**Six-axis laser welding arm: product brief**

**Who needs it and why**
- Sheet-metal job shops that weld stainless and mild steel cabinets, frames and tanks by hand. They can't find enough welders.
- They want a floor-mounted six-axis arm that carries a laser welding head with filler wire along a seam.

**Performance**
- Payload 20 kg at the tool flange, welding head included.
- Reach 1,756 mm to the wrist centre.
- Speeds of axes one to six: 206, 206, 238, 480, 412 and 705 °/s.
- At least 300° of turn about the base, so that one part is loaded while another is welded.
- Repeatability ±0.1 mm, for narrow laser seams.

**Fits and supplies**
- Tool flange: ISO 9409-1-50-4-M6.
- Floor: tapped steel bed plate, four M12 on a 370 mm square. Base no wider than 520 mm.
- Laser: 2 kW through a fibre that must not bend tighter than 100 mm radius.
- Carries one 2.5 kg spool of 1.0 mm filler wire, bore 50.5 mm.
- Argon at 2 bar and cooling water at 4 bar come from the customer's floor units.
- Controller, laser source and chiller stand apart.

**Limits**
- At most 320 kg ready to weld, for the customers' hoists.
- IP54, in welding fume and spatter.
- An axis that overruns must not tear cables or break a main structural part.

**Volume and cost**
- 400 arms a year.
- Build cost at most €15,000 without the welding equipment.

**Who makes it**
- A machine builder with a machine shop and a regular foundry.
- We have no gear grinder, and our largest boring head cuts 100 mm.

The designer's answer:

**1. What full stretch asks of the shoulder**

The worst steady load is 20 kg held straight out. I allow 40 kg each for lower arm and elbow, 6 for forearm, 16 for wrist and 4 for spool and bracket. Their moment about the shoulder axis (J2) is (40 × 0.30 + 40 × 0.72 + 6 × 1.03 + 16 × 1.46 + 4 × 0.8) × 9.81 ≈ 720 N m. The payload adds 20 × 9.81 × 1.71 = 335. So J2 must hold about 1,055 N m, and mass beyond it is dear.

**2. A plain serial arm**

J2 stands 170 mm ahead of J1. The lower arm is 650 mm long, the forearm 925 mm with a 140 mm offset: 170 + 650 + √(925² + 140²) = 1,756 mm.

A parallel link would bring J3's motor and reducer (13 kg) down to the shoulder. That saves 13 × 9.81 × 0.65 = 83 N m, 8%, and costs a second link, a rod and their bearings. It loses.

The 140 mm offset lets J3's motor pass under J4's cable room. The motor's room ends 54 mm above J3, the cable room starts at 60, and 6 mm of wall remains.

**3. Drives: speed sets the ratio, torque the size**

| Axis | Motor, ratio | Speed available | Rated torque |
|---|---|---|---|
| J1 | 3 kW, 74/32 × 36.75 = 85 | 212 °/s | 980 N m |
| J2 | 3 kW, 87 | 207 °/s | 1,100 N m |
| J3 | 1.5 kW, 113 | 239 °/s | 455 N m |
| J4 | 750 W, 56/32 × 27 = 47 | 762 °/s | 90 N m |
| J5 | 400 W, 80 | 450 °/s | 63 N m |
| J6 | 200 W, 50 | 720 °/s | 22 N m |

- J1 carries no weight. At full reach about 180 kg m² × 7 rad/s² needs 1,260 N m, against a 2,450 N m peak.
- J2 needs 1,055 N m at full stretch, 45 less than its rating. Its peak is 2,900 N m.
- J3 needs about 390 N m.
- J5 holds 20 kg up to 63/196 = 0.32 m from its axis, less what the tilting housing's own weight takes, and J6 up to 0.11 m.

J1 to J4 use cycloidal reducers, J5 and J6 strain-wave units. The main bearings limit acceleration: 400, 340 and 800 °/s² on J1 to J3, shared out when axes start together, leave J4's bearing at an estimated 640 N m of its 686, still to be tested.

**4. Cables through J1, not round it**

A loop outside the 136 mm radius neck would have to wrap and unwrap 0.8 m in the spatter. A hollow reducer takes the thirteen leads through a tube of 50.8 mm bore instead. About a metre lies free in the base, so 170° of turn twists them by less than 180° a metre. The price is a spur stage, since the motor must stand 106 mm aside.

We can't grind teeth. The four spur gears are therefore hobbed in quenched and tempered 42CrMo4, and only the teeth are induction-hardened, which distorts them little.

**5. Motors in line at J2 and J3**

Here each motor's shaft carries the reducer's input gear, with no belt or extra bearings. Motor and reducer seats must then be in line within 0.02 mm, so both are cut from one side in one set-up. J2's 232 and 130 mm seats and J3's 136 mm seat exceed the boring head. They are finish-milled, given a spring pass and gauged to H7.

**6. Iron up to the elbow, aluminium beyond**

The lower arm is a hollow ductile iron casting on one side of the shoulder. A fork would need a second prong and bearing where the J2 motor sits. Counting only its straight-sided part, the section modulus is (66 × 145³ − 58 × 128³)/12/72.5 ≈ 91,000 mm³, so J2's peak gives 32 MPa. Stiffness decides: the same box in aluminium would bend about 2.4 times as far.

Beyond J3, weight decides. The forearm tube in iron would add about 6 kg and 60 N m at J2, which has only 45 to spare. In A356, 110 mm outside and 98 inside at its slim part, it sees 25 MPa under J3's whole 1,200 N m peak.

**7. Wrist motors in the wrist**

Motors at the elbow would take 2.8 kg off the wrist and bring it about 0.77 m closer to J2, which saves 21 N m there. They would need nested shafts the length of the forearm and more ground gears, which we would have to buy. Instead J5 and J6 have T5 belts on either side of the wrist body. J6 goes on through a cross shaft and one bought pair of ground spiral mitre gears.

**8. Fibre, wire and supplies**

- The spool sits on the elbow. At the tool it would take 2.8 kg of payload and roll with J4.
- A conduit carries the fibre in an arch over the forearm. It slides through a rounded nylon grommet, and clamps at elbow and tool keep pull off the fibre's socket.
- Gas and water use 6 mm tube, with fittings rated 10 bar.

**9. Overruns end on cheap pieces**

J1's dog meets the base's lug at 172°, within 20 mm of the dog's root. The peak of 2,450 N m at 153 mm is 16 kN, and the dog's 20 mm spigot, bored 6.6 mm for its screw, sees 16,000 × 20/757 = 420 MPa where it enters the turret. That calls for quenched and tempered 42CrMo4. J2 has polyurethane buffers, J3 two steel pegs. In a crash at speed, dog and pegs bend and are renewed; J2 has no such piece yet.

**Making, at 400 a year**

- **Nine sand castings** (three iron, six aluminium). Steel dies for six aluminium shapes would be paid for by only 400 arms a year, and most would still need cores. Sand asks for draft, mostly 1.5°, and about 3 mm of stock on machined faces.
- **Turned rings, hub, shafts and flange.** Pilots centre the links and dowels clock them.
- **Brackets and the base's cover** are laser-cut; only the spool bracket is bent.
- **Wrist cheek and tool plate** are milled from aluminium plate.
- **Bought:** motors with brakes and absolute encoders, reducers, bearings, belts, mitre gears and welding equipment.

**Assembly and service**

1. Bolt the base by its four floor holes to an open stand that is itself bolted to the floor, since the arm would tip it when stretched out; fit cable tube, connectors and battery cover.
2. Fit the J1 reducer and its wheel to the turret, lower it on, and drive nine M12 screws from below. Add the J1 motor and the J2 drive.
3. Bolt on the lower arm, then the elbow with its J3 and J4 drives.
4. Add hub and forearm tube. Build the wrist on the bench, shimming the mitre gears for 0.05 to 0.1 mm backlash.
5. Thread the harness, plug in the wrist, bolt it on and close the harness's split inserts.
6. Grease, set each axis by its pair of zero slots, fold the arm, keep it on the hoist until it is anchored to its bed plate, and add tool and spool.

The wrist unplugs at four sockets. Either encoder battery can be changed while the other holds the counts. All thirteen leads run unspliced from the base to their far ends, so changing one means opening every clamp along it.

**Check against the brief**

- **Payload 20 kg:** to be tested. At full stretch J2 holds about 1,055 N m of its rated 1,100 with the payload's centre at the flange, and has nothing left once the centre lies 45/196 = 0.23 m beyond it. J5 gives out sooner, at 0.32 − 0.12 = 0.20 m. The link masses are allowances, so they must be weighed, and motor heat over a welding cycle measured.
- **Reach:** met, 1,756 mm.
- **Speeds:** met by motor speed and ratio on all six axes: 212, 207, 239, 762, 450 and 720 °/s for 206, 206, 238, 480, 412 and 705.
- **Turn:** 340° on the bare arm; to be tested with the conduit, which hangs free from the floor and needs slack to follow.
- **Repeatability:** to be tested. Play in J1's spur stage alone is 0.16/74/36.75 × 1,756 = 0.10 mm in total at full reach; seams should be approached from one side.
- **Flange and floor holes:** met: four M6 on a 50 mm circle with a 31.5 mm pilot, and four holes for M12 on a 370 mm square.
- **Base width:** met, 455 mm over the cover's screws against 520.
- **Fibre radius:** missed at the ends of travel. It is estimated to hold from −20° to +135° of J5 and, flange down, to ±90° of J6; at ±120° it falls to about 90 mm. With the head on, the controller itself therefore holds J5 and J6 to those ranges, −20° to +135° and ±90°, in jogging too, and welding programs must stay inside. J6's limits at other angles of J5, and J4's with conduit and filler wire crossing from elbow to forearm, have still to be worked out and set before release, and some torch angles will be lost; whether customers can spare them is still to be asked.
- **Spool:** met, 2.5 kg with its 50.5 mm bore on a 50.3 mm spindle.
- **Gas and water:** to be tested. The fittings are rated 10 bar; tubes and head still need a leak test.
- **Mass:** met, 283 kg estimated with tool and spool, of 320.
- **IP54:** to be tested, with spatter on the fabric sleeves and plastic conduit.
- **Overrun:** to be tested on J1 and J3, once it is worked out whether J1's dog can take 180 × 3.6²/2 ≈ 1,170 J. Not met on J2: full speed at full stretch brings 126 × 3.6²/2 ≈ 820 J, which 9 mm of polyurethane can stop only with 90 kN or more, against 16 kN from peak torque. The cast lugs may break, so J2 needs a stop that yields over a longer path. Missed on the three wrist axes, which have no hard stops, so that only the controller guards their cables. Before release each needs a stop that takes its peak torque, and a crash at full speed and load, before a cable or the fibre is strained, and whose weight J2 can still bear once the links are weighed. With the flange down the head meets the wrist beyond ±120° of J6, so J6's stop must act before that.
- **Cost:** not costed; quotes must be summed against the €15,000 before release. Sand castings, hobbed gears, laser-cut brackets and the short wrist drive serve it.

design.py (build123d, millimetres) builds the pieces and their assembly, and ends with product, the parts list, where each made piece names the folder of its shop programs. Its other words: bodies: what moves as one, the first standing still; joins: how the copies of a body hold; joints: a tree, each at 0 in the pose drawn; couples: gears, screws, belts and cables; cables: drawn only; order: each copy with the way it comes from, and how far; show: about six seconds of the product at work; stands: false if it is held, hung or bolted down; mounted: what a wall, door or bench holds; yearly: how many are made in a year; spec: the ratings, loads, sizes and flows of such a product; drives: what moves each axis; tools: tool points with their payload. Part 1 of 6:

FILE: design.py
"""Six-axis laser welding arm: 20 kg payload, 1756 mm reach."""
import functools
import math
from bisect import bisect
from collections import defaultdict, namedtuple
from contextlib import contextmanager
from itertools import accumulate

from build123d import *


# ---------------------------------------------------------------- axes and pose
SHOULDER_X, SHOULDER_Z = 170, 455  # J2 from J1 and from the foot's underside
ARM_L, ELBOW_OFFSET, FOREARM_L, FLANGE_L = 650, 140, 925, 122
POSE = {"J1": -5, "J2": -49, "J3": 41.5, "J4": -7, "J5": 90, "J6": 0}
RANGE = {"J1": (-170, 170), "J2": (-100, 155), "J3": (-160, 86), "J4": (-200, 200), "J5": (-135, 135), "J6": (-360, 360)}

# ---------------------------------------------------------------- fasteners, fits, stock
PITCH = {3: 0.5, 4: 0.7, 5: 0.8, 6: 1, 8: 1.25, 10: 1.5, 12: 1.75}
CLEAR = {3: 3.4, 4: 4.5, 5: 5.5, 6: 6.6, 8: 9, 10: 11, 12: 13.5}
HEAD = {3: 5.5, 4: 7, 5: 8.5, 6: 10, 8: 13, 10: 16, 12: 18}
COUNTERBORE = {3: 6.5, 4: 8, 5: 10, 6: 11, 8: 15, 10: 18, 12: 20}
HEX_KEY = {3: 2.5, 4: 3, 5: 4, 6: 5, 8: 6, 10: 8, 12: 10}
KEYS = {10: (3, 3, 1.8), 14: (5, 5, 3), 19: (6, 6, 3.5), 22: (6, 6, 3.5), 28: (8, 7, 4)}  # DIN 6885 by shaft: width, height, depth in the shaft
PILOT_PLAY, MILLED_PLAY, PRESS = 0.04, 0.16, 0.06  # on the diameter; the second in a bore that is too large or too deep for a boring head
BORING_HEAD_D, SEAT_RUNOUT = 100, 3  # a seat is so much deeper than its spigot is long
BOND_GAP = 0.04  # for retaining compound
DOWEL_SLOT = (0.02, 0.8)  # a slot is so much wider and longer than its dowel
EDGE_BREAK = 0.5  # round the machined faces that a hand meets
STOCK, DRAFT = 3, 1.5  # of the castings
SHEET, PLATE, THICK_PLATE = 3.04, 4.76, 6.35
O_RING_CORD, O_RING_GROOVE = 2.5, (3.175, 2)  # face seal: groove width and depth
THIN_CORD, THIN_GROOVE = 1.5, (2, 1.15)  # round the J3 motor's spigot
BONDED_SEALS = {8: (8.7, 14, 1), 12: (12.7, 18, 1.5)}  # under screws that stand in grease
LOCK_WASHER, EARTH_LUG = (6.4, 11, 0.7), (6.5, 12, 1, 20)  # M6: bore, diameter, thickness, and the lug's length from its hole
PLUG_D, PLUG_PITCH, PLUG_L = 10, 1, 8  # grease ports, DIN 906
ZERO_SLOT = (6, 3)  # width and depth; one on each side of every joint, and a setting gauge enters both at the axis's zero

# ---------------------------------------------------------------- bought drives
Motor = namedtuple("Motor", "name frame length flange pilot pcd screw shaft shoulder shaft_l end_screw brake grams")
MOTORS = {
    "J1": Motor("AC servo motor 130 frame, 3 kW, 14.3 N m, up to 3000 rpm, 230 V", 130, 215, 13, 110, 145, 8, 22, 5, 57, 6, 20, 12500),
    "J2": Motor("AC servo motor 150 frame, 3 kW, 15 N m, up to 3000 rpm, 230 V", 150, 252, 15, 130, 165, 10, 28, 5, 58, 8, 20, 16000),
    "J3": Motor("AC servo motor 100 frame, 1.5 kW, 4.78 N m, up to 4500 rpm, 230 V", 100, 194, 10, 95, 115, 8, 19, 5, 45, 6, 7.8, 6000),
    "J4": Motor("AC servo motor 80 frame, 750 W, 2.39 N m, up to 6000 rpm, 230 V", 80, 135, 7, 70, 90, 5, 19, 5, 35, 6, 2.5, 3100),
    "J5": Motor("AC servo motor 60 frame, 400 W, 1.27 N m, up to 6000 rpm, 230 V", 60, 114, 7, 50, 70, 5, 14, 5, 30, 5, 1.3, 1600),
    "J6": Motor("AC servo motor 60 frame, 200 W, 0.64 N m, up to 6000 rpm, 230 V", 60, 100, 7, 50, 70, 5, 14, 5, 30, 5, 1.3, 1200),
}
MOTOR_PILOT_L = {60: 3, 80: 3, 100: 4, 130: 3, 150: 4}  # by frame
ENCODER_D, PLUG_BARREL = 0.73, (17, 72)  # the encoder's cap as a share of the frame
# Where brake and encoder begin and where the two plugs stand, as shares of a motor's length
BRAKE_AT = dict.fromkeys(MOTORS, 0.6) | {"J2": 0.66, "J5": 0.52}
ENCODER_AT = dict.fromkeys(MOTORS, 0.8) | {"J2": 0.91, "J5": 0.7}
PLUGS_AT = dict.fromkeys(MOTORS, (0.72, 0.92)) | {"J2": (0.74, 0.95)}
MOTOR_FLUTES, FLUTE = (0.15, 0.26), (0.06, 1.5)  # along the sides of the large motors: places and width as shares of the frame, and depth

# A reducer's heights run from the seat of its flange toward the output: flange, nose and output face above it, body below it.
Reducer = namedtuple("Reducer", "name ratio od flange body depth nose_d nose out_d out bore pcd screws screw first grams")
REDUCERS = {
    "J1": Reducer("hollow cycloidal reducer 100C, 36.75 to 1, 980 N m, tilting moment 2450 N m and 4900 N m in a stop", 36.75, 262, 20, 224, 33, 226, 29, 200, 35, 80, 246, 8, 8, 9, 19500),
    "J2": Reducer("cycloidal reducer 125N, 87 to 1, 1225 N m", 87, 278, 20, 232, 27, 232, 53, 204, 65, 46, 262, 16, 8, 0, 22000),
    "J3": Reducer("cycloidal reducer 50N, 113 to 1, 490 N m", 113, 168, 16, 136, 23, 138, 32, 120, 42, 34, 154, 16, 6, 11.25, 7000),
    "J4": Reducer("hollow cycloidal reducer 10C, 27 to 1, 98 N m, tilting moment 686 N m and 1372 N m in a stop", 27, 147, 11, 115, 30.5, 115, 15, 97, 19, 44, 132, 12, 5, 15, 4600),
    "J5": Reducer("strain wave reducer, sealed flat unit 25 with input shaft, 80 to 1, 63 N m", 80, 114, 8, 80, 9, 92, 18, 76, 21, 30, 102, 12, 4, 15, 1500),
    "J6": Reducer("strain wave reducer, unit 20, 50 to 1, 25 N m", 50, 87, 5, 62, 19, 73, 14, 58, 15, 24, 80, 8, 3, 22.5, 860),
}
CLUSTERS = (94, 214, 334)  # the three carrier posts of J2 and J3
# Tapped holes in each output face: thread, circle, angles
OUTPUT_THREAD = {"J1": 22, "J2": 24, "J3": 17, "J4": 10, "J5": 8, "J6": 8}
OUTPUTS = {
    "J1": [(12, 150, [40 * k for k in range(9)])],
    "J2": [(8, 175, [c + 13.5 * (k - 2.5) for c in CLUSTERS for k in range(6)]), (12, 140, [c + a for c in CLUSTERS for a in (-10, 10)])],
    "J3": [(6, 100, [c + 16.5 * (k - 2) for c in CLUSTERS for k in range(5)]), (8, 72, [c + a for c in CLUSTERS for a in (-21, 21)])],
    "J4": [(5, 72, [30 * k for k in range(12)])],
    "J5": [(5, 56, [22.5 + 45 * k for k in range(8)])],
    "J6": [(4, 46, [22.5 + 45 * k for k in range(8)])],
}
# The dowel that clocks each link on its output face: diameter, length, circle, angle
OUTPUT_DOWELS = {"J1": (10, 20, 150, 20), "J2": (10, 20, 160, 34), "J3": (8, 16, 90, 34), "J4": (5, 10, 72, 195), "J5": (5, 10, 56, 0), "J6": (4, 8, 46, 90)}
J6_NOSE_SCREWS = (68, 16, 4.5, 2.5)  # of the J6 unit's own bearing: circle, number, and their heads
J1_CASE_DOWEL = (8, 24)  # two, hardened, between the screws of the J1 reducer's case: with no help from friction they bear 8000 N m

# Spur stages ahead of the hollow reducers
Stage = namedtuple("Stage", "module wheel pinion width bore pilot pcd screw hub pinion_l")
STAGES = {"J1": Stage(2, 74, 32, 20, 62, 104, 86, 5, 39.5, 93), "J4": Stage(1.5, 56, 32, 14, 31, 54, 46, 4, 34, 38.5)}
# Each wheel runs between the bearing in its reducer and a second one in the casting
WHEEL_BEARINGS, WHEEL_SHOULDERS = {"J1": (70, 90, 10), "J4": (35, 47, 7)}, {"J1": (74, 6), "J4": (37, 3)}  # 6814 and 6807; diameter and height
PINION_BEARING, PINION_SHOULDER = (40, 80, 18), (47, 63)  # 6208; diameter, and distance from the motor's shoulder
CENTRES = {j: s.module * (s.wheel + s.pinion) / 2 for j, s in STAGES.items()}
INPUT_END, INPUT_FLANGE = {"J1": 75, "J4": 45.5}, {"J1": 12, "J4": 6.5}  # the input shaft's end, below the reducer's seat, and its flange
INPUT_GEAR_L, INPUT_GEAR_WEB = {"J2": 100, "J3": 112}, 22  # from the motor's face, and from its shaft's end to the screw
HEAVY_WASHERS = {4: (4.3, 12, 1.6), 5: (5.5, 18, 2)}  # DIN 7349 and DIN 440 R
END_SCREW_L = {4: 8, 5: 12}  # on those washers, in the ends of the wrist's shafts
BACKLASH, WHEEL_PILOT_L, END_WASHER_D, END_WASHER_T = 0.08, 3, 30, 4

# ---------------------------------------------------------------- leads
# Each motor has a power lead (0) and an encoder's lead (1), and the lower arm an earth wire: thirteen pass J1, nine go on as the harness, and four pass J4
LEAD_D = {"J1": (10, 7), "J2": (10, 7), "J3": (8, 6), "J4": (7, 6), "J5": (5, 5), "J6": (5, 5), "earth": (4,)}
TURRET_LEADS, HARNESS_IN_J1 = {("J1", 0): (-6, 12), ("J1", 1): (-14.5, 4), ("J2", 0): (6, 12), ("J2", 1): (14.5, 4)}, -7  # places in the cable tube
HARNESS_RING, HARNESS_RING_R = [("J5", 1), ("J5", 0), ("J6", 1), ("J4", 1), ("J4", 0), ("earth", 0), ("J3", 1), ("J6", 0)], 9.5  # round the power lead of J3
WRIST_RING, WRIST_RING_R = [("J5", 0), ("J6", 1), ("J6", 0), ("J5", 1)], 4.2
INSERT_L, INSERT_SQUEEZE, SLEEVE_TIE_AT = 38, 2, 15.5  # the rubber in each saddle is so much larger than the saddle; the sleeve is tied on its ends

# ---------------------------------------------------------------- base (origin under the foot, on J1)
FOOT, FOOT_T, FOOT_R, PAD, PAD_T = 446, 17, 30, 80, 20  # a pad so wide runs from the bell to each corner
ANCHORS, ANCHOR_D = 185, 13.5
ANCHOR_L, BED_Z = 40, 18.5  # the foot stands on a steel bed plate (a pallet for shipping), which the bolts enter so far
FOOT_HOLES = [(sx * x, sy * y) for sx in (-1, 1) for sy in (-1, 1) for x, y in ((172, 205), (203, 166))]
DATUM_HOLES = [(-160, -168), (160, 168)]
ZERO_BOSS, ZERO_PLATE_Z, ZERO_PLATE, ZERO_RIVETS, ZERO_RIVET = (147.5, 10, 26, 104, 137), 131, (20, 10, 0.76), (-7, 7), (2, 5)  # boss: front, depth, width, foot and top
ZERO_TICKS, TICK = [(-2.5, 3), (-1.25, 3), (0, 6), (1.25, 3), (2.5, 3)], (0.2, 0.3)  # half a degree apart: place and length; width and depth
J1_DRAIN, J1_DRAIN_Y, J1_SUMP = (-12, 155, 113), 46, (104, 1.5)  # its mouth, where it rises, and the ring under the reducer
BASE_TOP, BASE_CEILING, J1_OUTPUT_Z = 126, 104, 122
BELL = [(0, -STOCK), (212, -STOCK), (211, FOOT_T - 0.5), (201.5, FOOT_T + 0.5, 8), (195, 70, 110), (132, BASE_TOP + STOCK, 6), (0, BASE_TOP + STOCK)]
BELL_ROOM = [(0, -STOCK), (194, -STOCK), (185, 66, 110), (144, BASE_CEILING, 14), (0, BASE_CEILING)]
SIDE_BOX_W, SIDE_BOX_H, SIDE_BOX_Y = 156, 108, -224
SIDE_COVER, SIDE_COVER_HOLES = (152, 104), [(x, z) for x in (-69, 69) for z in (-44, 44)]
SIDE_COVER_Z, SIDE_WINDOW = 54, (122, 78)
REAR_BOX_W, REAR_BOX_H, REAR_BOX_X, REAR_LEAN, DUCT_W = 220, 152, (-296, -201), 9, 144
REAR_PLATE, REAR_WINDOW = (206, 136), (168, 102)
REAR_PLATE_HOLES = [(u, v) for u in (-95, 0, 95) for v in (-60, 60)]
CONNECTORS, CONNECTOR_CUTOUTS, CONNECTOR_EARS = ((14, 31), (36, -31)), ((35, 112), (35, 65)), (32, 18)  # heavy connectors, sizes 24 B and 10 B, with screws on 32 x 130 and 32 x 83
EARTH_SCREW, BASE_EARTH_SCREW, BASE_SADDLE_X = (-64, -31), (-88, 62), -110  # on the connector plate, and under the ceiling
BASE_SADDLE_D = 44
STOP_LUG_X, STOP_LUG_W, STOP_LUG_Z, STOP_LUG_LEAN = (-264, -141), 24, 198, 20  # tall, so that it meets the dog close to its root
LUG_RIB, LUG_RIB_X, DUCT_BOSS, DUCT_BOSS_AT = (24, 104, 28), -238, (34, 32), (-192, -44, 142)  # the rib braces the lug across the box's top
J1_TUBE_D, J1_TUBE_BORE, J1_TUBE_TOP, J1_TUBE_COLLAR, J1_TUBE_CONE = 60, 50.8, 284, (68, 4), (1.7, 6)  # the cone leads it into the lip seal
J1_LOOP = [(-58, -14, 65), (-36, -62, 48), (-8, -118, 34), (48, -146, 30), (122, -98, 30), (152, -10, 30), (132, 82, 30), (72, 140, 30), (16, 122, 34)]  # the bundle's slack turn in the bell
J1_LEAD_BEND = (60, 98)  # radius and height at which it turns up into the tube
BOARD, BOARD_T, BOARD_HOLES, BOARD_PLUG_X, STANDOFF_L = (108, 66), 1.6, [(x, y) for x in (-49, 49) for y in (-28, 28)], -44, 10
CELLS, CELL_PEGS = [(-18, 12), (-18, -12)], [(2.75, 6), (49.23, -6)]  # AA holders by their plus pins, and their pegs from there

# ---------------------------------------------------------------- turret (origin under the foot, on J1)
NECK_R, NECK_Z, J1_SEAT_Z, RIM_R = 136, 141, 157, 178
PLATFORM = [(0, 128), (NECK_R, NECK_Z - 2), (NECK_R, 230, 14), (RIM_R, 240, 6), (RIM_R, 254, 6), (140, 270, 60), (0, 280)]
GEAR_CEILING, J1_GROMMET_Z, J1_GROMMET, GROMMET_SQUEEZE = 260, 295, (54, 7), 0.8
J1_BEARING_Z, J1_SEAL_Z, J1_SEAL, SEAL_BOSS = 258, 277.5, (60, 80, 8), (108, 47)
SEAL_ROOM = [(0, 250), (38, 250), (36, 274, 4), (24, 274), (23, 284, 4), (0, 284)]
PLATFORM_ROOM = [(0, 96), (104, 104), (109, 150), (109, 190, 10), (125, 202, 10), (125, 251, 10), (0, GEAR_CEILING)]
PEDESTAL_W, J1_MOTOR_Z, PINION_FLOOR, PINION_SEAT_Z = 140, 330, 217, 283
PINION_ROOM = [(0, PINION_FLOOR), (39, PINION_FLOOR, 6), (39, 254), (37, 257), (37, 281, 3), (52, 284, 6), (52, J1_MOTOR_Z + 34), (0, J1_MOTOR_Z + 38)]
J1_INLET = (-78, -92, 270.5)
DRUM_FACE, J2_SEAT_Y, DRUM_FLOOR = -84, -57, -16
DRUM = [(0, DRUM_FACE - STOCK), (152, DRUM_FACE - STOCK, 3), (153, -56, 12), (156, -46, 12), (157.5, 0), (154, 100), (0, 100)]
SHROUD_R, SHROUD_Y, SHROUD_SLOPE = 143, 29, 17  # the shroud's lip slopes from its middle
FRONT_LEG = [(126, 246, 8), (176, 241, 20), (257, 268, 12), (222, 334, 8), (126, 340, 8)]
REAR_LEG = [(50, 260, 8), (150, 260, 8), (150, 345, 8), (44, 395, 8)]
LEG_Y, REAR_LEG_Y = (-80, 34), (-44, 26)
REAR_LEG_ROOM = [(60, 284, 6), (136, 284, 5), (60, 342, 6)]
LEG_ROOM = [(148, 262, 8), (190, 262, 20), (228, 276, 7), (220, 293, 7), (148, 293, 8)]
BUFFER, BUFFER_HOLES, BUFFER_Y, BUFFER_RUN = (44, 32, 12), (-10, 10), -54, 26  # the run is up the front leg from its toe
BUFFER_WEB = 3  # its steel plate; the screws' heads end 6 under the striking face
BACK_BRACKET, BACK_BUFFER_RUN = [(48, 380, 3), (-4, 351.5, 3), (1, 341, 3), (52, 326, 10), (70, 345, 5)], 39  # on the back of the drum, for the second buffer
DOG_X, DOG_Z, DOG_L, DOG_D = 153, 213, 71, (23, 16)
DOG_SPIGOT, DOG_SCREW_SEAT = (20, 30), 38
DRUM_VENT, VENT_HEAD = (22, -24, 160), 8
RIM_HOLES = [(0, 163), (-105, -125), (-105, 125), (105, 125)]  # for the fixture
RISER_AT, RISER_TURN, RISER = (-22, -120, 269), -20, (76, 25.4, 15.875)

# ---------------------------------------------------------------- lower arm (origin on J2, z toward J3)
ARM_PARTING, ARM_CHAMFER_Y, ARM_CHAMFER = -149, -208, 33
HUB_R, TOP_HUB_R, ARM_W = 133, 89, (80, 70)  # half widths at the two hubs
ARM_BACK = (-100, -142)  # inner faces at J2 and at J3
ARM_OUTER = [(-140, -154), (-95, -164), (-35, -184), (30, -207), (125, -229), (250, -238), (400, -238), (520, -225), (600, -205), (670, -194), (745, -190)]  # z, y
ARM_INNER = [(140, ARM_BACK[0]), (215, -120), (300, -136), (420, ARM_BACK[1])]
ARM_ROOM = [(146, 76, -112, -219), (215, 68, -130, -227), (300, 66, -145, -229), (400, 64, -150, -229), (480, 62, -153, -222), (546, 61, -162, -207)]  # z, half width, inner and outer y
ARM_WINDOWS = (265, 450)
RECESS_R, RECESS_FLOOR, J2_OUTPUT_Y, J2_SUNK = 121, -152, -122, (8, 5)  # the small screws lie flush
TOP_RECESS_R, TOP_PAD_D, TOP_PAD_Y, J3_OUTPUT_Y = 80, 124, -181, -160
ARM_PLUG = (4, -83)
ARM_LUG = [(-17, 168, 5), (-48, 162, 5), (-56, 188, 5), (-19, 196, 5)]  # meets a buffer past each end of the range
ARM_LUG_Y = -50
CLAMP_Z, CLAMP_Y = (152, 520), -234
ARM_FIXTURE_HOLES = [(x, z) for x in (-18, 0, 18) for z in CLAMP_Z]  # through both walls, under the clamp plates
ARM_BOSSES, ARM_EARTH, ARM_BOSS_D = [(20, 184, -238), (16, 489, -235)], (-26, 184, -238), 15  # x, z and y
J3_DRAIN = (154, -169)  # angle and y, between two clusters
PEG_R, PEG_ANGLE, PEG, PEG_DEPTH = 105, 31, (12, 80), 32  # the elbow's lug meets them at 92 and -182 degrees
PEG_LAND, PEG_TIP_D = 18, 10  # the lug bears on the end of the land
PEG_WELL = (50, 16, 10)  # each peg stands in one end of a well, into which it folds in a crash
J3_ZERO = 82  # the angle of the zero slots
HARNESS_D, CLAMP_HOLES, CLAMP_PLATE, SADDLE = 34, (-30, 30), (78, 40), (74, 24, 1.5)

# ---------------------------------------------------------------- elbow (origin on J3, x along the forearm)
ELBOW_FRONT, ELBOW_SIDE, ELBOW_FAR, J3_SEAT_Y, J3_MOTOR_Y, J4_MOTOR_X, GEAR_WALL_X = 141, -95, 42, -118, -25, 60, 78
BARREL = [(0, -56), (71, -50, 6), (91, 10, 120), (97, 112, 20), (100, 126, 10), (100, ELBOW_FRONT + 2), (0, ELBOW_FRONT + 10)]
BARREL_GEAR_ROOM = [(0, GEAR_WALL_X), (84, GEAR_WALL_X, 8), (84, 121, 6), (74, 121), (74, 186), (0, 192)]
BARREL_REAR_ROOM = [(0, -100), (60, -94), (61, -50), (80, 10, 40), (80, J4_MOTOR_X - STOCK, 8), (0, J4_MOTOR_X - STOCK)]
ELBOW_BODY = [(146, 150, 11), (-42, 142, 14), (-88, 104, 14), (-92, -92, 90), (86, -92, 72), (86, -4, 30), (146, 48, 14)]
ELBOW_WEB = [(-72, -110), (70, -110), (70, 56), (57, 56), (-72, -36, 20)]  # y, z: what is left open on the far side
CHIN, CHIN_LEAN, CHIN_RECESS = (116, 22), 41, [(-82, -6, 7), (-12, -6, 4), (-82, -66, 5)]
FRONT_RECESS = [(-84, 96, 4), (-84, 54, 5), (-50, 52, 4), (-70, 68, 30)]
ELBOW_PANEL = [(128, 128, 8), (72, 128, 8), (83, 98, 8), (113, 56, 8), (128, 66, 8)]
ELBOW_LUG = [(71, 101, 5), (43, 62, 5), (62, 45, 5), (97, 68, 5)]  # it grows out of the J3 ring, which braces it
ELBOW_LUG_Y, ELBOW_LUG_HOLLOW, ELBOW_RING_R = -136, 8, 87  # the lug's end passes 6 over the lower arm
J3_MOTOR_WALL = 50
ELBOW_CLAMP, ELBOW_CLAMP_TURN, ELBOW_CLAMP_Y = (74, 170), -42, -99
ELBOW_CABLE_HOLE, ELBOW_CABLE_D, EDGE_GROMMET = (6, 186), 46, (2, 2)  # the grommet's wall and lip
STAY_X, STAY_Z, STAY_HOLES, STAY_SADDLE_Y = -87, 60, (-4, 22), 84  # holds the conduit behind the elbow
SPOOL_PAD_Z, SPOOL_FOOT_HOLES = 108, [(79, -27), (107, -27)]  # above J4
J4_SEAT_X, J4_RING_X, J4_RING_R, J4_SPIGOT, J4_RING_PCD = 149, 164, 93, (156, 12), 173
J4_ZERO, J4_RING_DOWELS = 150, (45, 315)  # round the forearm's axis, from the far side
J4_BEARING_X, J4_SEAL_X, J4_SEAL, J4_BOSS_D = 86.5, 69.5, (30, 47, 7), 62
J4_GLAND_X, J4_GLAND_WALL, J4_GLAND_BOSS_D = 52, 9, 44  # closes the cable sleeve's rear
J4_GLAND, J4_GLAND_THREAD = (29, 26), (25, 1.5, 8)  # across flats and height; thread, pitch and length

# ---------------------------------------------------------------- forearm (origin on J4, over J3)
HUB_NECK_R, HUB_ROOM_D = 74, 100
J4_OUTPUT_X, HUB_FLANGE_X, TUBE_X, TUBE_FLANGE_X, TUBE_END = 168, 180, 195, 207, 628
TUBE_FLANGE_R, TUBE_PCD, TUBE_PILOT, TUBE_EYE, TUBE_EYE_D = 90, 163, 118, 104, 13
TUBE_ANGLES = [90 * q + 22.5 * k for q in range(4) for k in (1, 2, 3)]
TUBE = [(74, TUBE_FLANGE_X + 2), (67, 224, 30), (60, 380, 900), (55, 500, 900), (55, 580, 80), (62, 610, 20)]
TUBE_ROOM = [(48, 574, 20), (49, 500, 600), (60, 236, 20), (56, 214)]
TUBE_BOSS, TUBE_PAD, TUBE_PAD_HOLES = (453, 66), (522, -61), (-12, 12)  # for a user's cable clips
TUBE_DOWEL, WRIST_DOWEL = 213.75, 180  # round the forearm's axis, from the far side
WRIST_FLANGE_R, WRIST_FLANGE_T, WRIST_PCD, WRIST_PILOT = 62, 9, 110, 84
BULKHEAD_D, BULKHEAD_PCD, SOCKET_PCD, SOCKET_THREAD, WRIST_PLUG_L, WRIST_LEAD_D = 82, 76, 44, (16, 1.5), 48, 14  # where the wrist unplugs
CABLE_POST, CABLE_TIE = (8, 100, 5, 8), (4.8, 1.2, 5)  # across flats, length, thread and its length; width, thickness, and distance from the post's end
J4_DRAIN = (15, 6, 20)  # in the hub: angle, height in its web, and the radius at which it meets the reducer
SLEEVE_D, SLEEVE_BORE, SLEEVE_X, SLEEVE_COLLAR, SLEEVE_CONE = 30, 25.4, 63, (34, 4), (1.1, 4)
SLEEVE_BUSH = (20, 12, 3)  # in its front end: bore, length and lip

# ---------------------------------------------------------------- wrist (origin where J4, J5 and J6 meet)
WRIST_BACK = TUBE_END - FOREARM_L
J5_SEAT_Y, TRAY_Y, NEAR_FACE, FAR_FACE, CHEEK_T = -63, -66.5, -80, 48, 9
NEAR_OUTLINE = [(-3, 59, 59), (-75, 53, 200), (-190, 53, 14), (-205, 40, 12), (-205, -40, 12), (-190, -53, 14), (-75, -53, 200), (-3, -59, 59), (59, -59, 59), (59, 59, 59)]
FAR_OUTLINE = [(-4, 47, 47), (-110, 52, 200), (-213, 52, 20), (-240, 32, 14), (-240, -32, 14), (-213, -52, 20), (-110, -52, 200), (-4, -47, 47), (47, -47, 47), (47, 47, 47)]
NEAR_COVER_HOLES = [(54.5, 0), *[(x, s * z) for s in (-1, 1) for x, z in ((0, 54.5), (-95, 48.5), (-200.5, 34))]]
FAR_COVER_HOLES = [(41.5, 0), *[(x, s * z) for s in (-1, 1) for x, z in ((0, 41.5), (-92, 45.5), (-168, 46.5), (-234.5, 22))]]
COVER_H, COVER_RIM, COVER_WALL, COVER_SEAT = {"near": 16, "far": 25}, 11, 3.5, 6
NECK_BOSS = (-277, -52, 8)  # under the neck: x, z and diameter
COVER_DOME, WRIST_PAD = (54, 8), (-145, -62)  # over the end of the J6 motor's shaft; under the body
TRAY = [(-194, -26, 12), (-176, -44, 12), (44, -44, 44), (44, 44, 44), (-176, 44, 12), (-194, 26, 12)]
MOTOR_TRAY, BELT_FLOOR = [*TRAY[:2], (-66, -44, 10), (-66, 44, 10), *TRAY[4:]], -73  # the tray is deeper under the motor's plate
NECK = [(-286, 46, -46, 46, 2), (-266, 45, -45, 45, 2), (-246, 49, -50, 45, 2.4), (-226, 54, -61, 46, 3), (-206, 57, -69, 46, 3.3), (-186, 58, -73, 46, 3.4), (-166, 59, -74, 46, 3.4), (-146, 59, -74, 46, 3.4), (-126, 58, -74, 46, 3.4), (-106, 57, -74, 46, 3.4)]  # x, half height, near and far y, fullness
FORK_GAP = [(-69, 0, 10), (-149, -80), (110, -80), (110, 80), (-149, 80)]  # the body ends in a wedge that the tilting housing clears at 135 degrees
WRIST_ROOM = [(-79, 0, 8), (-126, 47, 10), (-184, 47, 10), (-199, 32, 6), (-199, -32, 6), (-184, -47, 10), (-126, -47, 10)]
BELT_PITCH, BELT_W, PULLEY_TEETH, PULLEY_W, PULLEY_WEB = 5, 10, 24, 14, 10.5  # T5
BELT_CENTRES = {"J5": 130, "J6": 192.5}
PULLEY_Y = {"J5": 75, "J6": 61}  # inner flange from the middle plane
MOTOR_PLATE = [(33, -31, 3), (33, 31, 3), (17, 42, 3), (-17, 42, 3), (-33, 31, 3), (-33, -31, 3), (-17, -42, 3), (17, -42, 3)]
MOTOR_PLATE_SLOTS, MOTOR_WINDOW, BELT_TRAVEL = [(x, z) for x in (-8, 8) for z in (-37, 37)], (66, 63), 3
MOTOR_SPACER_T, PULLEY_HUB_D, J5_WINDOW_END = 12.7, 24, -40  # sets the J5 motor back, so that its shaft ends under the cover
CHEEK_SCREWS, CHEEK_DOWELS = [(-86, 0), *[(x, z) for x in (-122, -149) for z in (-40, 40)]], [(-135.5, -40), (-135.5, 40)]
TILT_SKIRT_Y, J5_OUTPUT_Y, TILT_WALL_Y, TILT_FAR, TILT_NOSE_Z, J6_SEAT_Z = -53.5, -42, -32, 39, -78, -96
TILT_BARREL = [(0, -62), (59, -56), (59, -42, 2), (62, -39, 2), (62, 22, 20), (53, TILT_FAR + 1, 3), (0, TILT_FAR + 6)]
TILT_NOSE = [(0, TILT_NOSE_Z - 6), (46, TILT_NOSE_Z - 2), (46, -67, 2), (42, -64), (0, -64)]
TILT_THROAT = [(-70, 45.5, 45), (-58, 46, 42), (-46, 47, 36), (-34, 50, 28), (-22, 55, 20)]  # z, half widths along x and y
TILT_CROWN, TILT_CROWN_Y = [(46, -34), (64, -8, 14), (64, 14, 30), (55, 44, 6), (40, 58, 6)], (-34, 37)  # x and z of one side of the box on the barrel
TILT_TOP, TILT_PORTS = 64, (-16, 14)
TILT_ROOM = [(0, -92), (13, -90), (13, TILT_WALL_Y + 2), (53, TILT_WALL_Y + 2, 8), (53, 26, 12), (32, 26), (32, 76), (0, 80)]
CAP_D, CAP_T, CAP_SPIGOT, CAP_PCD = 90, 7, 70, 80
J6_RING_D, J6_RING_SPIGOT = 87, 66
J6_RING_DOWEL, J6_RING_DOWEL_PCD = (4, 16), 78  # clocks the ring, and so its zero slot
TRUNNION_BEARING, TRUNNION_Y = (30, 42, 7), 48.5  # 6806
SHAFT_BEARING, SHAFT_BEARINGS, SHAFT_SPAN, SHAFT_KEYS = (10, 22, 6), (29, 47), (11, 71), (19.5, 64.5)  # 6900; distances from the wrist's centre
SHAFT_SEAL, SHAFT_SEAL_AT = (12, 22, 7), 44.5  # between the cross shaft's bearings
NOSE_D, CIRCLIP_GROOVE, KEY_L = 30, (23, 1.1), 10  # DIN 472 22 x 1; DIN 6885 A 3 x 3 x 10
BEVEL_MODULE, BEVEL_TEETH, BEVEL_FACE, BEVEL_FRONT = 1.5, 20, 6, 10.5
BEVEL_SPIRAL, BEVEL_HUB_D, BEVEL_LEAD = 35, 16, 120  # the second gear winds into mesh, so far in a turn
BEVEL_SHIM = (10, 13, 0.5)  # behind each gear; picked from 0.2 to 0.8 in steps of 0.05, for its mounting distance and 0.05 to 0.1 of backlash
WAVE_WASHER = (17.8, 21.6, 0.3, 1.2)  # bore, diameter, sheet and fitted height; 2.06 high when free, so 30 N
BEARING_SHIM = (18, 21.8, WAVE_WASHER[3])  # in the J6 ring; picked from 1 to 1.7 in steps of 0.05, for under 0.05 of float
NOSE_END = SHAFT_BEARINGS[0] - WAVE_WASHER[3] - 2
CIRCLIP_T, NOSE_BORE = 1, 18
CIRCLIP_BACK = SHAFT_BEARINGS[1] + SHAFT_BEARING[2] + CIRCLIP_T
ISO_FLANGE_D, ISO_FLANGE_T, ISO_PCD, ISO_PILOT, ISO_DOWEL = 63, 11, 50, 31.5, 6  # ISO 9409-1-50-4-M6

# ---------------------------------------------------------------- tool (origin at the wrist's centre)
TOOL_PLATE_X, TOOL_PLATE_W, TOOL_PLATE_T, HEAD_PLATE_T, HEAD_PLATE_Z = (-37, 83), 76, 10, 10, -228
TOOL_PLATE_HOLES, TOOL_PLATE_Z, LAMP_HOLE = (-26, 0, 26), -120, 8
HEAD_HOLES = [(y, z) for y in (-12, 20) for z in (-162, -212)]
HEAD_SCREWS = [(1, -171), (1, -178), (4, -222), (-1, -268)]  # sunk in its front covers
BEAM_X, FIBRE_X, FOCUS_Z, HEAD_BOTTOM, HEAD_FRONT, HEAD_SIDE = 166, 135, -398, -302, 186, 46
FIBRE_TOP, FIBRE_BEND_R = 12, 110
CLIP_D, CLIP_BAND, CLIP_LINER, CLIP_LEG, CLIP_HOLE = 25, (12, 0.8), (14.4, 1.5), 25, (19.5, 5.3)  # P-clip on the conduit's end: widths and thicknesses; its hole's place and size
CLIP_ANGLE, CAMERA_SIDE = 6, -15  # so far round the fibre's bend, inside its sleeve
TOOL_STAY_HOLES, TOOL_STAY_FOOT = [(170, -102), (170, -122)], [(156, -132, 5), (184, -132, 5), (184, -84, 20)]  # on the camera's column
NOZZLE_TUBE_D, NOZZLE_TUBE_L, NOZZLE_D, NOZZLE_L = 19, 54, 12, 34
NOZZLE_THREADS, NOZZLE_THREAD_L = ((14, 1), (10, 1)), 10  # tube in the head, nozzle in the tube
GUIDE_ANGLE, GUIDE_D, GUIDE_SPAN, GUIDE_CLAMP, GUIDE_BAR_T = 42, 6.35, (28, 130), (100, 118), 12.7
GUIDE_BAR_Z, GUIDE_PIVOT_Z, GUIDE_JACK_Z, GUIDE_TIP, GUIDE_TIP_BORE = (-314, -184), -306, -280, 12, 1.1
GUIDE_CLAMP_X, GUIDE_LUG_T, GUIDE_GAP, GUIDE_TAIL_T, GUIDE_WALL = (144, 172), 8, 2, 9, 9
GUIDE_BAR_HOLES, GUIDE_BAR_DOWELS = (-202, -219), (-189, -229)
MONITOR, MONITOR_AT, VESA = (182, 137, 24), (3, -80), 75  # VESA 75
MONITOR_LED, MONITOR_PLUG = (44, -139), [(156, -66, -30), (115, -66, -47)]
PLATE_TO_HEAD, PLATE_TO_FEEDER = [(0, -105), (0, -135)], [(70, -146), (90, -146)]
FEEDER_Y, FEEDER_Z, FEEDER_OUTLET = (60, 140), (-196, -138), 130
LAMP_AT, GAS_INLET = (104, -22, -174), (179, 20, -288)
WATER_PORTS, WATER_Z = [(106, 2), (106, 22)], (-150, -186)
GOOSENECK = [(110, -176), (130, -178), (146, -166), (152, -135), (160, -118), (155, -140), (149, -172), (166, -223), (181, -262), (186, -287)]  # x, z
GOOSENECK_Y = -62

# ---------------------------------------------------------------- spool and conduit (origin on J4, over J3)
SPOOL_AT, SPOOL_R, SPOOL_Y, SPOOL_BORE = (93, 244), 82, (8, 55), 50.5  # the bore of ISO 544; the holder also takes its S200, 200 x 55
BRACKET_Y, BRACKET_W, BRACKET_TOP, BRACKET_DEPTH, BRACKET_RIB, BEND_R = -2, 78, 310, 36, (192, 212), 7
SPINDLE_FLANGE, SPINDLE_PCD, DRAG_WASHER, SPOOL_CAP = (80, 10), 60, (66, 51, 3), (68, 5)
SPINDLE_BOLTS, DRAG_SQUEEZE, SPOOL_CAP_BORE = (30, 90, 210, 330), 0.6, 12.4
DRAG_SPRING, DRAG_PIN = (1.8, 17, 7, 50), (5, 30, 17)  # wire, diameter, coils and free length; the pin and its radius
SPOOL_SCREW, SPOOL_SCREW_THREAD, SPOOL_SCREW_HEAD = (12, 40), (10, 16), (18, 8)  # ISO 7379: diameter and length of each
CONDUIT_D, CONDUIT_EYE, EYE_D, LINER_EYE, SUPPORT_W = 26, (-8, 104), 36, (18, 136), 22
EYE_THROAT, EYE_ROUND, EYE_BARB, EYE_SLIT, EYE_PLAY = 30, 10, 0.6, 5, 0.3  # of the grommet in the support's eye
CONDUIT_SADDLE_D = 32


# ================================================================ planes, outlines and bodies
def level(z, x=0, y=0, way=1):
    return Plane((x, y, z), (1, 0, 0), (0, 0, way))


def across(y, x=0, z=0, way=-1):
    """Square to y. Looking toward -y, its own axes are x and z."""
    return Plane((x, y, z), (1, 0, 0), (0, way, 0))


def along(x, y=0, z=0, way=1):
    """Square to x. Looking toward +x, its own axes are y and z."""
    return Plane((x, y, z), (0, 1, 0), (way, 0, 0))


def spots(plane, points):
    return [plane.location * Pos(u, v) for u, v in points]


def polar(r, angle):
    return r * math.cos(math.radians(angle)), r * math.sin(math.radians(angle))


def ring(plane, pcd, angles, first=0):
    """Places on a bolt circle: so many evenly spaced, or one at each angle."""
    angles = [360 * k / angles for k in range(angles)] if isinstance(angles, int) else angles
    return spots(plane, [polar(pcd / 2, first + a) for a in angles])


def raised(places, by):
    return [at * Pos(0, 0, by) for at in places]


def behind(places, by=0):
    """The same holes seen from the other side of a wall."""
    return [at * Pos(0, 0, -by) * Rot(180, 0, 0) for at in places]


def outline(points):
    """A face through corners (u, v) or (u, v, radius); a negative radius is a chamfer."""
    corners = []
    for before, here, after in zip([points[-1], *points], points, [*points[1:], points[0]]):
        p = Vector(here[:2])
        u, v = (Vector(before[:2]) - p).normalized(), (Vector(after[:2]) - p).normalized()
        if len(here) == 2 or here[2] < 0:
            corners += [[p]] if len(here) == 2 else [[p - u * here[2]], [p - v * here[2]]]
            continue
        half = math.radians(u.get_angle(v)) / 2
        run = here[2] / math.tan(half)
        corners.append([p + u * run, p + (u + v).normalized() * (here[2] / math.sin(half) - here[2]), p + v * run])
    edges = []
    for here, after in zip(corners, [*corners[1:], corners[0]]):
        edges += [Edge.make_three_point_arc(*here)] if len(here) == 3 else []
        edges += [Edge.make_line(here[-1], after[0])] if (after[0] - here[-1]).length > 1e-6 else []
    face = Face(Wire(edges))
    return face if face.normal_at().Z > 0 else Face(Wire([e.reversed() for e in edges[::-1]]))


def oblong(w, h, r=0, at=(0, 0)):
    return [(at[0] + u * w / 2, at[1] + v * h / 2, r)[: 3 if r else 2] for u, v in ((-1, -1), (1, -1), (1, 1), (-1, 1))]


def grown(points, by):
    return Face(outline(points).outer_wire().offset_2d(by))


def turned(profile, plane=Plane.XY):
    """A body of revolution about the plane's normal, from corners (radius, height)."""
    return plane * Solid.revolve(Plane.XZ * outline(profile), 360, Axis.Z)


def rod(plane, d, low, high):
    return Solid.make_cylinder(d / 2, high - low, plane.offset(low))


def block(xs, ys, zs):
    return Solid.make_box(xs[1] - xs[0], ys[1] - ys[0], zs[1] - zs[0], Plane((xs[0], ys[0], zs[0])))


def prism(plane, shape, height, draft=0, edge=0):
    """An outline drawn out of its plane, with draft, and a radius on the far edge."""
    face = outline(shape) if isinstance(shape, list) else shape
    solid = Solid.extrude_taper(face, (0, 0, height), draft) if draft else Solid.extrude(face, (0, 0, height))
    if edge:
        solid = solid.fillet(edge, solid.faces().sort_by(Axis.Z)[-1].edges())
    return plane * solid


def drafted(shape, near, far, parting=0, draft=DRAFT, edge=0):
    """An outline in x and z, drawn both ways along y from the parting of a sand mould."""
    halves = [prism(across(parting), shape, abs(y - parting), draft, edge) for y in (near, far)]
    return halves[0].fuse(halves[1].mirror(across(parting)))


def blend(builder, radius, where=lambda middle: True):
    """A fillet where the last body met the others."""
    fillet([e for e in builder.edges(Select.NEW) if where(e.center())], radius)


def section(x, half, near, far, n, slope=0.04):
    """A cast section square to x: half high at y = 0, from near to far, n full (2 is an ellipse), drafted from the parting."""
    edges, turns = [], [k * math.pi / 400 for k in range(401)]
    for wide in (near, far):
        lean, rise = slope * abs(wide), [math.sin(t) ** (2 / n) if 0 < k < 400 else 0 for k, t in enumerate(turns)]
        fine = [Vector(x, wide * r, (half - lean * r) * math.copysign(abs(math.cos(t)) ** (2 / n), math.cos(t))) for t, r in zip(turns, rise)]
        run = [0, *accumulate((b - a).length for a, b in zip(fine, fine[1:]))]
        marks = [(bisect(run, s := run[-1] * k / 12) - 1, s) for k in range(1, 12)]
        points = [fine[0], *(fine[i] + (fine[i + 1] - fine[i]) * ((s - run[i]) / (run[i + 1] - run[i])) for i, s in marks), fine[-1]]
        ways = [Vector(0, way * wide, -lean).normalized() * (run[-1] / 12) for way in (1, -1)]
        edges.append(Edge.make_spline(points, ways, parameters=list(range(13)), scale=False))
    return Wire(edges)


def half_tooth(module, teeth, r):
    """Half the angle of an involute tooth at this radius: 20 degrees."""
    pitch = module * teeth / 2
    inv = lambda at: math.tan(a := math.acos(min(pitch * math.cos(math.radians(20)) / at, 1))) - a
    return math.degrees((math.pi * module / 2 - BACKLASH) / (2 * pitch) + inv(pitch) - inv(r))


def involute(module, teeth, over):
    """The outline of a spur gear with a tooth on +x, 2.25 modules deep, run on past its tips."""
    root, tip, half = module * (teeth / 2 - 1.25), module * (teeth / 2 + 1) + over, functools.partial(half_tooth, module, teeth)
    radii, edges = (root, module * (teeth / 2 - 0.1), tip), []
    for a in (360 * k / teeth for k in range(teeth)):
        edges.append(Edge.make_three_point_arc(*(polar(r, a - half(r)) for r in radii)))
        edges.append(Edge.make_three_point_arc(*(polar(tip, a + s * half(tip)) for s in (-1, 0, 1))))
        edges.append(Edge.make_three_point_arc(*(polar(r, a + half(r)) for r in radii[::-1])))
        edges.append(Edge.make_three_point_arc(polar(root, a + half(root)), polar(root, a + 180 / teeth), polar(root, a + 360 / teeth - half(root))))
    return Face(Wire(edges))


# ================================================================ machined features
# Each one cuts the piece that is being built, and is noted in CUTS with its sizes, for the machinist.
# A plane or place lies on the finished face and looks toward the tool; "over" is the stock that stands above it.
CUTS, CHIPS = [], []


@contextmanager
def machining():
    """The features of a piece, all cut at its end."""
    CHIPS.clear()
    yield
    add(list(CHIPS), mode=Mode.SUBTRACT)


def machined(kind, solids, **sizes):
    CUTS.append(dict(kind=kind, **sizes))
    CHIPS.extend(solids if isinstance(solids, list) else [solids])


def blank(profile):
    """What the lathe makes, from corners (radius, z)."""
    CUTS.append(dict(kind="blank", profile=profile))
    add(turned(profile))


def face(plane, w, h, over=8):
    """An open face, w by h about the plane's origin."""
    machined("face", prism(plane, oblong(w, h), over), plane=plane, w=w, h=h, over=over)


def pocket(plane, points, depth, over=0):
    machined("pocket", prism(plane.offset(-depth), points, depth + over), plane=plane, points=points, depth=depth, over=over)


def bore(plane, d, depth, over=0, lead=0, island=0, gauged=False):
    """A round recess. A seat, which is any with a lead-in chamfer, gets a finishing cut; a gauged one is brought to H7."""
    mouth = [(d / 2, -lead), (d / 2 + lead, 0), (d / 2 + lead, over + 0.01)] if lead else [(d / 2, over)]
    profile = [(island / 2, -depth), (d / 2, -depth), *mouth, (island / 2, mouth[-1][1])]
    machined("bore", turned(profile, plane), plane=plane, d=d, depth=depth, over=over, lead=lead, island=island, seat=gauged or lead > 0, gauged=gauged)


def lead_in(plane, d, lead):
    """The chamfer of a seat that is cut from its other end."""
    machined("lead_in", turned([(0, -2 * lead), (d / 2 - lead, -2 * lead), (d / 2 + lead, 0), (0, 0)], plane), plane=plane, d=d, lead=lead)


def register(plane, d, depth, lead):
    """For an h7 spigot that centres no sun gear: bored H7, or finish-milled and opened to the milled play if no boring head is so large"""
    bore(plane, d + (MILLED_PLAY - PILOT_PLAY) * (d > BORING_HEAD_D), depth, lead=lead)


def zero_slot(plane, way, span, over=0):
    """Runs this way from the joint's axis, between two radii."""
    (width, depth), (start, end) = ZERO_SLOT, span
    pocket(Plane(plane.origin, way, plane.z_dir), oblong(end - start, width, width / 2, ((start + end) / 2, 0)), depth, over)

def dowel_slot(at, centre, d, depth):
    """For a dowel that only clocks a piece: the slot points to the register or the other dowel, which centres it."""
    width, length = (d + more for more in DOWEL_SLOT)
    plane, points = Plane(at.position, centre - at.position, Plane(at).z_dir), oblong(length, width, width / 2)
    machined("slot", prism(plane.offset(-depth), points, depth), plane=plane, points=points, width=width, depth=depth)


def groove(plane, d):
    """For an O-ring of this bore."""
    (width, depth), middle = O_RING_GROOVE, (d + O_RING_CORD) / 2
    machined("groove", turned(oblong(width, depth, at=(middle, -depth / 2)), plane), plane=plane, r=middle, width=width, depth=depth)


def back_face(plane, d, rim_r, cutter, span=None):
    """The seat of a ring of screws behind a flange, from d out to its rim, cut by a side cutter; all round or between two angles."""
    (size, width), r = cutter, (d + cutter[0]) / 2
    cut = [Solid.revolve(Plane.XZ * outline(oblong(size, width, at=(r, -width / 2))), span[1] - span[0] if span else 360, Axis.Z).rotate(Axis.Z, span[0] if span else 0)]
    cut += [rod(level(0, *polar(r, a)), size, -width, 0) for a in span or ()]
    machined("back", [plane * solid for solid in cut], plane=plane, r=r, rim_r=rim_r, d=size, width=width, span=span)


def pointed(d, depth):
    return [(d / 2, -depth), (0, -depth - d / 2 / math.tan(math.radians(59)))]


def drill(places, d, depth, over=0, reamed=False):
    hole = turned([(0, over), (d / 2, over), *pointed(d, depth)])
    machined("ream" if reamed else "drill", [at * hole for at in places], places=places, d=d, depth=depth, over=over)


def spot(places, d, depth=0, over=0):
    """A counterbore or spot face with a flat floor."""
    machined("spot", [at * rod(Plane.XY, d, -depth, over) for at in places], places=places, d=d, depth=depth, over=over)


def sink(places, d):
    """A countersink of 90 degrees."""
    machined("sink", [at * turned([(0, 0), (d / 2, 0), (0, -d / 2)]) for at in places], places=places, d=d, depth=d / 2, over=0)


def tap(places, m, depth, pitch=None, drilled=None):
    pitch = pitch or PITCH[m]
    core, drilled = round(m - pitch + 0.01, 1), drilled or depth + 2.5 * pitch
    hole = turned([(0, 0), (m / 2, 0), (m / 2, -depth), (core / 2, -depth), *pointed(core, drilled)])
    machined("tap", [at * hole for at in places], places=places, m=m, pitch=pitch, thread=depth, d=core, depth=drilled, over=0)


def clearance(places, m, depth, sunk=0):
    """Through holes for screws, their heads sunk so deep."""
    drill(places, CLEAR[m], depth + 1)
    if sunk:
        spot(places, COUNTERBORE[m], sunk)


def port(places, drilled, thread=PLUG_L + 2):
    """A grease port."""
    tap(places, PLUG_D, thread, PLUG_PITCH, drilled)


def keyway(shaft, length):
    """The room for a key in a hub, along +x."""
    w, h, sunk = KEYS[shaft]
    return block((0, shaft / 2 + h - sunk + 0.3), (-w / 2, w / 2), (-1, length + 1))


# ================================================================ where the drives sit, each in its link's frame
SHOULDER = dict(x=SHOULDER_X, z=SHOULDER_Z)
SEATS = {  # reducers: on the flange's seat, looking toward the output
    "J1": level(J1_SEAT_Z, way=-1),
    "J2": across(J2_SEAT_Y, **SHOULDER),
    "J3": across(J3_SEAT_Y),
    "J4": along(J4_SEAT_X),
    "J5": across(J5_SEAT_Y, way=1),
    "J6": level(J6_SEAT_Z, way=-1),
}
OUTPUT_FACES = {  # the output faces, looking the same way; those of J2 and J3 are in the lower arm's frame
    "J1": level(J1_OUTPUT_Z, way=-1),
    "J2": across(J2_OUTPUT_Y),
    "J3": across(J3_OUTPUT_Y, z=ARM_L),
    "J4": along(J4_OUTPUT_X),
    "J5": across(J5_OUTPUT_Y, way=1),
    "J6": level(J6_SEAT_Z - REDUCERS["J6"].out, way=-1),
}
MOUNTS = {  # motors: on the flange's face, looking along the shaft; the plugs stand toward the plane's y
    "J1": Plane((-CENTRES["J1"], 0, J1_MOTOR_Z), (1, 0, 0), (0, 0, -1)).rotated((0, 0, 180)),
    "J2": across(0, **SHOULDER).rotated((0, -90, 0)),
    "J3": across(J3_MOTOR_Y).rotated((0, 90, 0)),
    "J4": along(J4_MOTOR_X, CENTRES["J4"], ELBOW_OFFSET),
    "J5": across(TRAY_Y + MOTOR_SPACER_T, -BELT_CENTRES["J5"]),
    "J6": across(FAR_FACE, -BELT_CENTRES["J6"], way=1),
}
PLATE_SEATS = {"J5": MOUNTS["J5"].offset(MOTOR_SPACER_T), "J6": MOUNTS["J6"]}
SIDE_FACE = across(SIDE_BOX_Y, z=SIDE_COVER_Z)
REAR_FACE = Plane(Pos(REAR_BOX_X[0]) * Rot(0, REAR_LEAN, 0) * Plane((0, 0, REAR_BOX_H / 2), (0, -1, 0), (-1, 0, 0)).location)
CONNECTOR_PLACES = [Pos(u, v, THICK_PLATE) * Rot(0, 0, 90) for u, v in CONNECTORS]  # on the connector plate
ZERO_FACE = Plane(Pos(ZERO_BOSS[0], 0, ZERO_BOSS[3]) * Rot(0, -DRAFT, 0) * along(0, z=ZERO_PLATE_Z - ZERO_BOSS[3]).location)
ARM_EARTH_SEAT = across(ARM_EARTH[2], *ARM_EARTH[:2]).rotated((0, 90, 0))
J3_ZERO_WAY = (math.cos(math.radians(J3_ZERO)), 0, math.sin(math.radians(J3_ZERO)))
BULKHEAD_SEAT = along(WRIST_BACK - 4, way=-1)
RISER_SEAT = level(RISER_AT[2], *RISER_AT[:2]).rotated((0, 0, RISER_TURN))
ARM_CLAMPS = [across(CLAMP_Y, z=z) for z in CLAMP_Z]
ELBOW_CLAMP_SEAT = across(ELBOW_CLAMP_Y, *ELBOW_CLAMP).rotated((0, -ELBOW_CLAMP_TURN, 0))
PEGS = behind([across(ARM_BACK[1] - PEG_WELL[2], z=ARM_L).location * Rot(0, 0, way * PEG_ANGLE - 90) * Pos(PEG_R) * Rot(0, 0, -90 * way) for way in (-1, 1)])  # each folds along its x
GUIDE_BAR_Y = HEAD_SIDE + GUIDE_BAR_T
GUIDE_PIVOT = along(BEAM_X, HEAD_SIDE + GUIDE_BAR_T / 2, GUIDE_PIVOT_Z)
GUIDE = Plane(Pos(BEAM_X, 0, FOCUS_Z) * Rot(-GUIDE_ANGLE, 0, 0))  # from the focus, up the filler wire
BASE_SADDLE_SEAT = level(BASE_CEILING + 2, BASE_SADDLE_X, way=-1).rotated((0, 0, 90))
BASE_EARTH_SEAT = level(BASE_CEILING + 2, *BASE_EARTH_SCREW, way=-1)
STAY_SEAT = along(STAY_X, z=STAY_Z, way=-1)
STAY_SCREWS = spots(STAY_SEAT, [(y, 0) for y in STAY_HOLES])
STAY_SADDLE_SEAT = along(STAY_X - THICK_PLATE, STAY_SADDLE_Y, STAY_Z, -1)
TUBE_PAD_FACE = level(TUBE_PAD[1], TUBE_PAD[0], way=-1)
TUBE_PAD_SCREWS = spots(TUBE_PAD_FACE, [(0, y) for y in TUBE_PAD_HOLES])
J4_GLAND_SEAT = along(J4_GLAND_X, z=ELBOW_OFFSET, way=-1)
CLIP_SEAT = Pos(FIBRE_X - FIBRE_BEND_R, 0, FIBRE_TOP) * Rot(0, -CLIP_ANGLE, 0) * across(CAMERA_SIDE, FIBRE_BEND_R, way=1).location
CLIP_SCREW = CLIP_SEAT * Pos(CLIP_HOLE[0])
TOOL_STAY_SCREWS = spots(across(CAMERA_SIDE), TOOL_STAY_HOLES)
# The place of each lead in its bundle
HARNESS_LEADS = {("J3", 0): (0, 0)} | {lead: polar(HARNESS_RING_R, 45 * k) for k, lead in enumerate(HARNESS_RING)}
J1_LEADS = TURRET_LEADS | {lead: (u, v + HARNESS_IN_J1) for lead, (u, v) in HARNESS_LEADS.items()}
WRIST_LEADS = {lead: polar(WRIST_RING_R, 45 + 90 * k) for k, lead in enumerate(WRIST_RING)}
# Grease goes in on one side of each reducer and out on the other: J1 from the turret to the base, J2 from the lower arm to the turret,
# J3 from the elbow to the lower arm, J4 from the elbow to the hub, J6 from the tilting housing to the tool flange. J5 is a sealed unit.
PORTS = {
    "base": [across(J1_DRAIN[1], J1_DRAIN[0], J1_DRAIN[2], 1).location],
    "turret": [level(SHOULDER_Z + DRUM_VENT[2], SHOULDER_X + DRUM_VENT[0], DRUM_VENT[1]).location, across(PEDESTAL_W / 2 - 2, -CENTRES["J1"], 300, 1).location, Pos(J1_INLET)],
    "lower arm": [*spots(across(RECESS_FLOOR), [ARM_PLUG]), across(J3_DRAIN[1], z=ARM_L).location * Rot(0, 0, J3_DRAIN[0]) * along(TOP_HUB_R - 0.3).location],
    "elbow": [level(ELBOW_OFFSET + SPOOL_PAD_Z, 100, 8).location, across(CENTRES["J4"] + 56, 100, ELBOW_OFFSET, 1).location, along(-87, -84, 0, -1).location, along(-87, -45, 22, -1).location],
    "hub": [Rot(0, 0, J4_DRAIN[0]) * along(HUB_NECK_R, z=J4_DRAIN[1]).location],
    "tilting housing": [along(-TILT_CROWN[1][0], y, 3, -1).location for y in TILT_PORTS],
    "flange": [Pos(0, 0, ISO_FLANGE_T - 6)],
}


def buffer_seat(start, end, run):
    """On the drafted side of an outline, so far from one corner toward the next."""
    way = (Vector(end[:2]) - Vector(start[:2])).normalized()
    return Plane(Plane((start[0] + run * way.X, 0, start[1] + run * way.Y), (0, 1, 0), (way.Y, 0, -way.X)).location * Rot(0, -DRAFT, 0) * Pos(BUFFER_Y))


BUFFER_SEATS = [buffer_seat(*FRONT_LEG[2:4], BUFFER_RUN), buffer_seat(*BACK_BRACKET[:2], BACK_BUFFER_RUN)]


def case_holes(joint, height=0):
    r = REDUCERS[joint]
    return ring(SEATS[joint].offset(height), r.pcd, r.screws, r.first)


def j1_case_dowels(plane=SEATS["J1"]):
    r = REDUCERS["J1"]
    return ring(plane, r.pcd, 2, r.first + 180 / r.screws)


def output_holes(joint, height=0, plane=None):
    """For each screw size of an output face: the size, and the places."""
    return [(m, ring((plane or OUTPUT_FACES[joint]).offset(height), pcd, angles)) for m, pcd, angles in OUTPUTS[joint]]


def dowel_place(joint, plane=None):
    """On the output face, looking into the link."""
    _, _, pcd, angle = OUTPUT_DOWELS[joint]
    return ring(plane or OUTPUT_FACES[joint], pcd, [angle])


def output_slot(joint, plane=None):
    """In the link, for the dowel that stands in the reducer's output"""
    d, length, *_ = OUTPUT_DOWELS[joint]
    dowel_slot(*behind(dowel_place(joint, plane)), (plane or OUTPUT_FACES[joint]).origin, d, length / 2 + 1)


def motor_holes(joint, height=0):
    """Looking back along the motor."""
    return behind(ring(MOUNTS[joint], MOTORS[joint].pcd, 4, 45), height)


def motor_face(joint):
    """What the motor's flange lies on."""
    return Plane(behind([MOUNTS[joint].location])[0])


def motor_seat(joint, thread, depth=None):
    """The pilot bore and the blind tapped holes for a motor. At its usual depth the bore leaves room for an O-ring under the spigot."""
    m = MOTORS[joint]
    register(motor_face(joint), m.pilot, depth or MOTOR_PILOT_L[m.frame] + O_RING_GROOVE[1], 0.8)
    tap(motor_holes(joint), m.screw, thread)


def seats_in_line(joint, wall, lead):
    """The sun gear stands on the motor's shaft. So the seats of reducer and motor are both H7, and both are cut from the reducer's side in one set-up: in line within 0.02.
    Those that are too large for the boring head are finish-milled, given a spring pass and gauged"""
    r = REDUCERS[joint]
    bore(SEATS[joint], r.body, r.depth + SEAT_RUNOUT, lead=lead, gauged=True)
    bore(MOUNTS[joint].offset(wall), MOTORS[joint].pilot, wall + STOCK + 1, over=1, gauged=True)


def clamp_holes(plane):
    return spots(plane, [(u, 0) for u in CLAMP_HOLES])
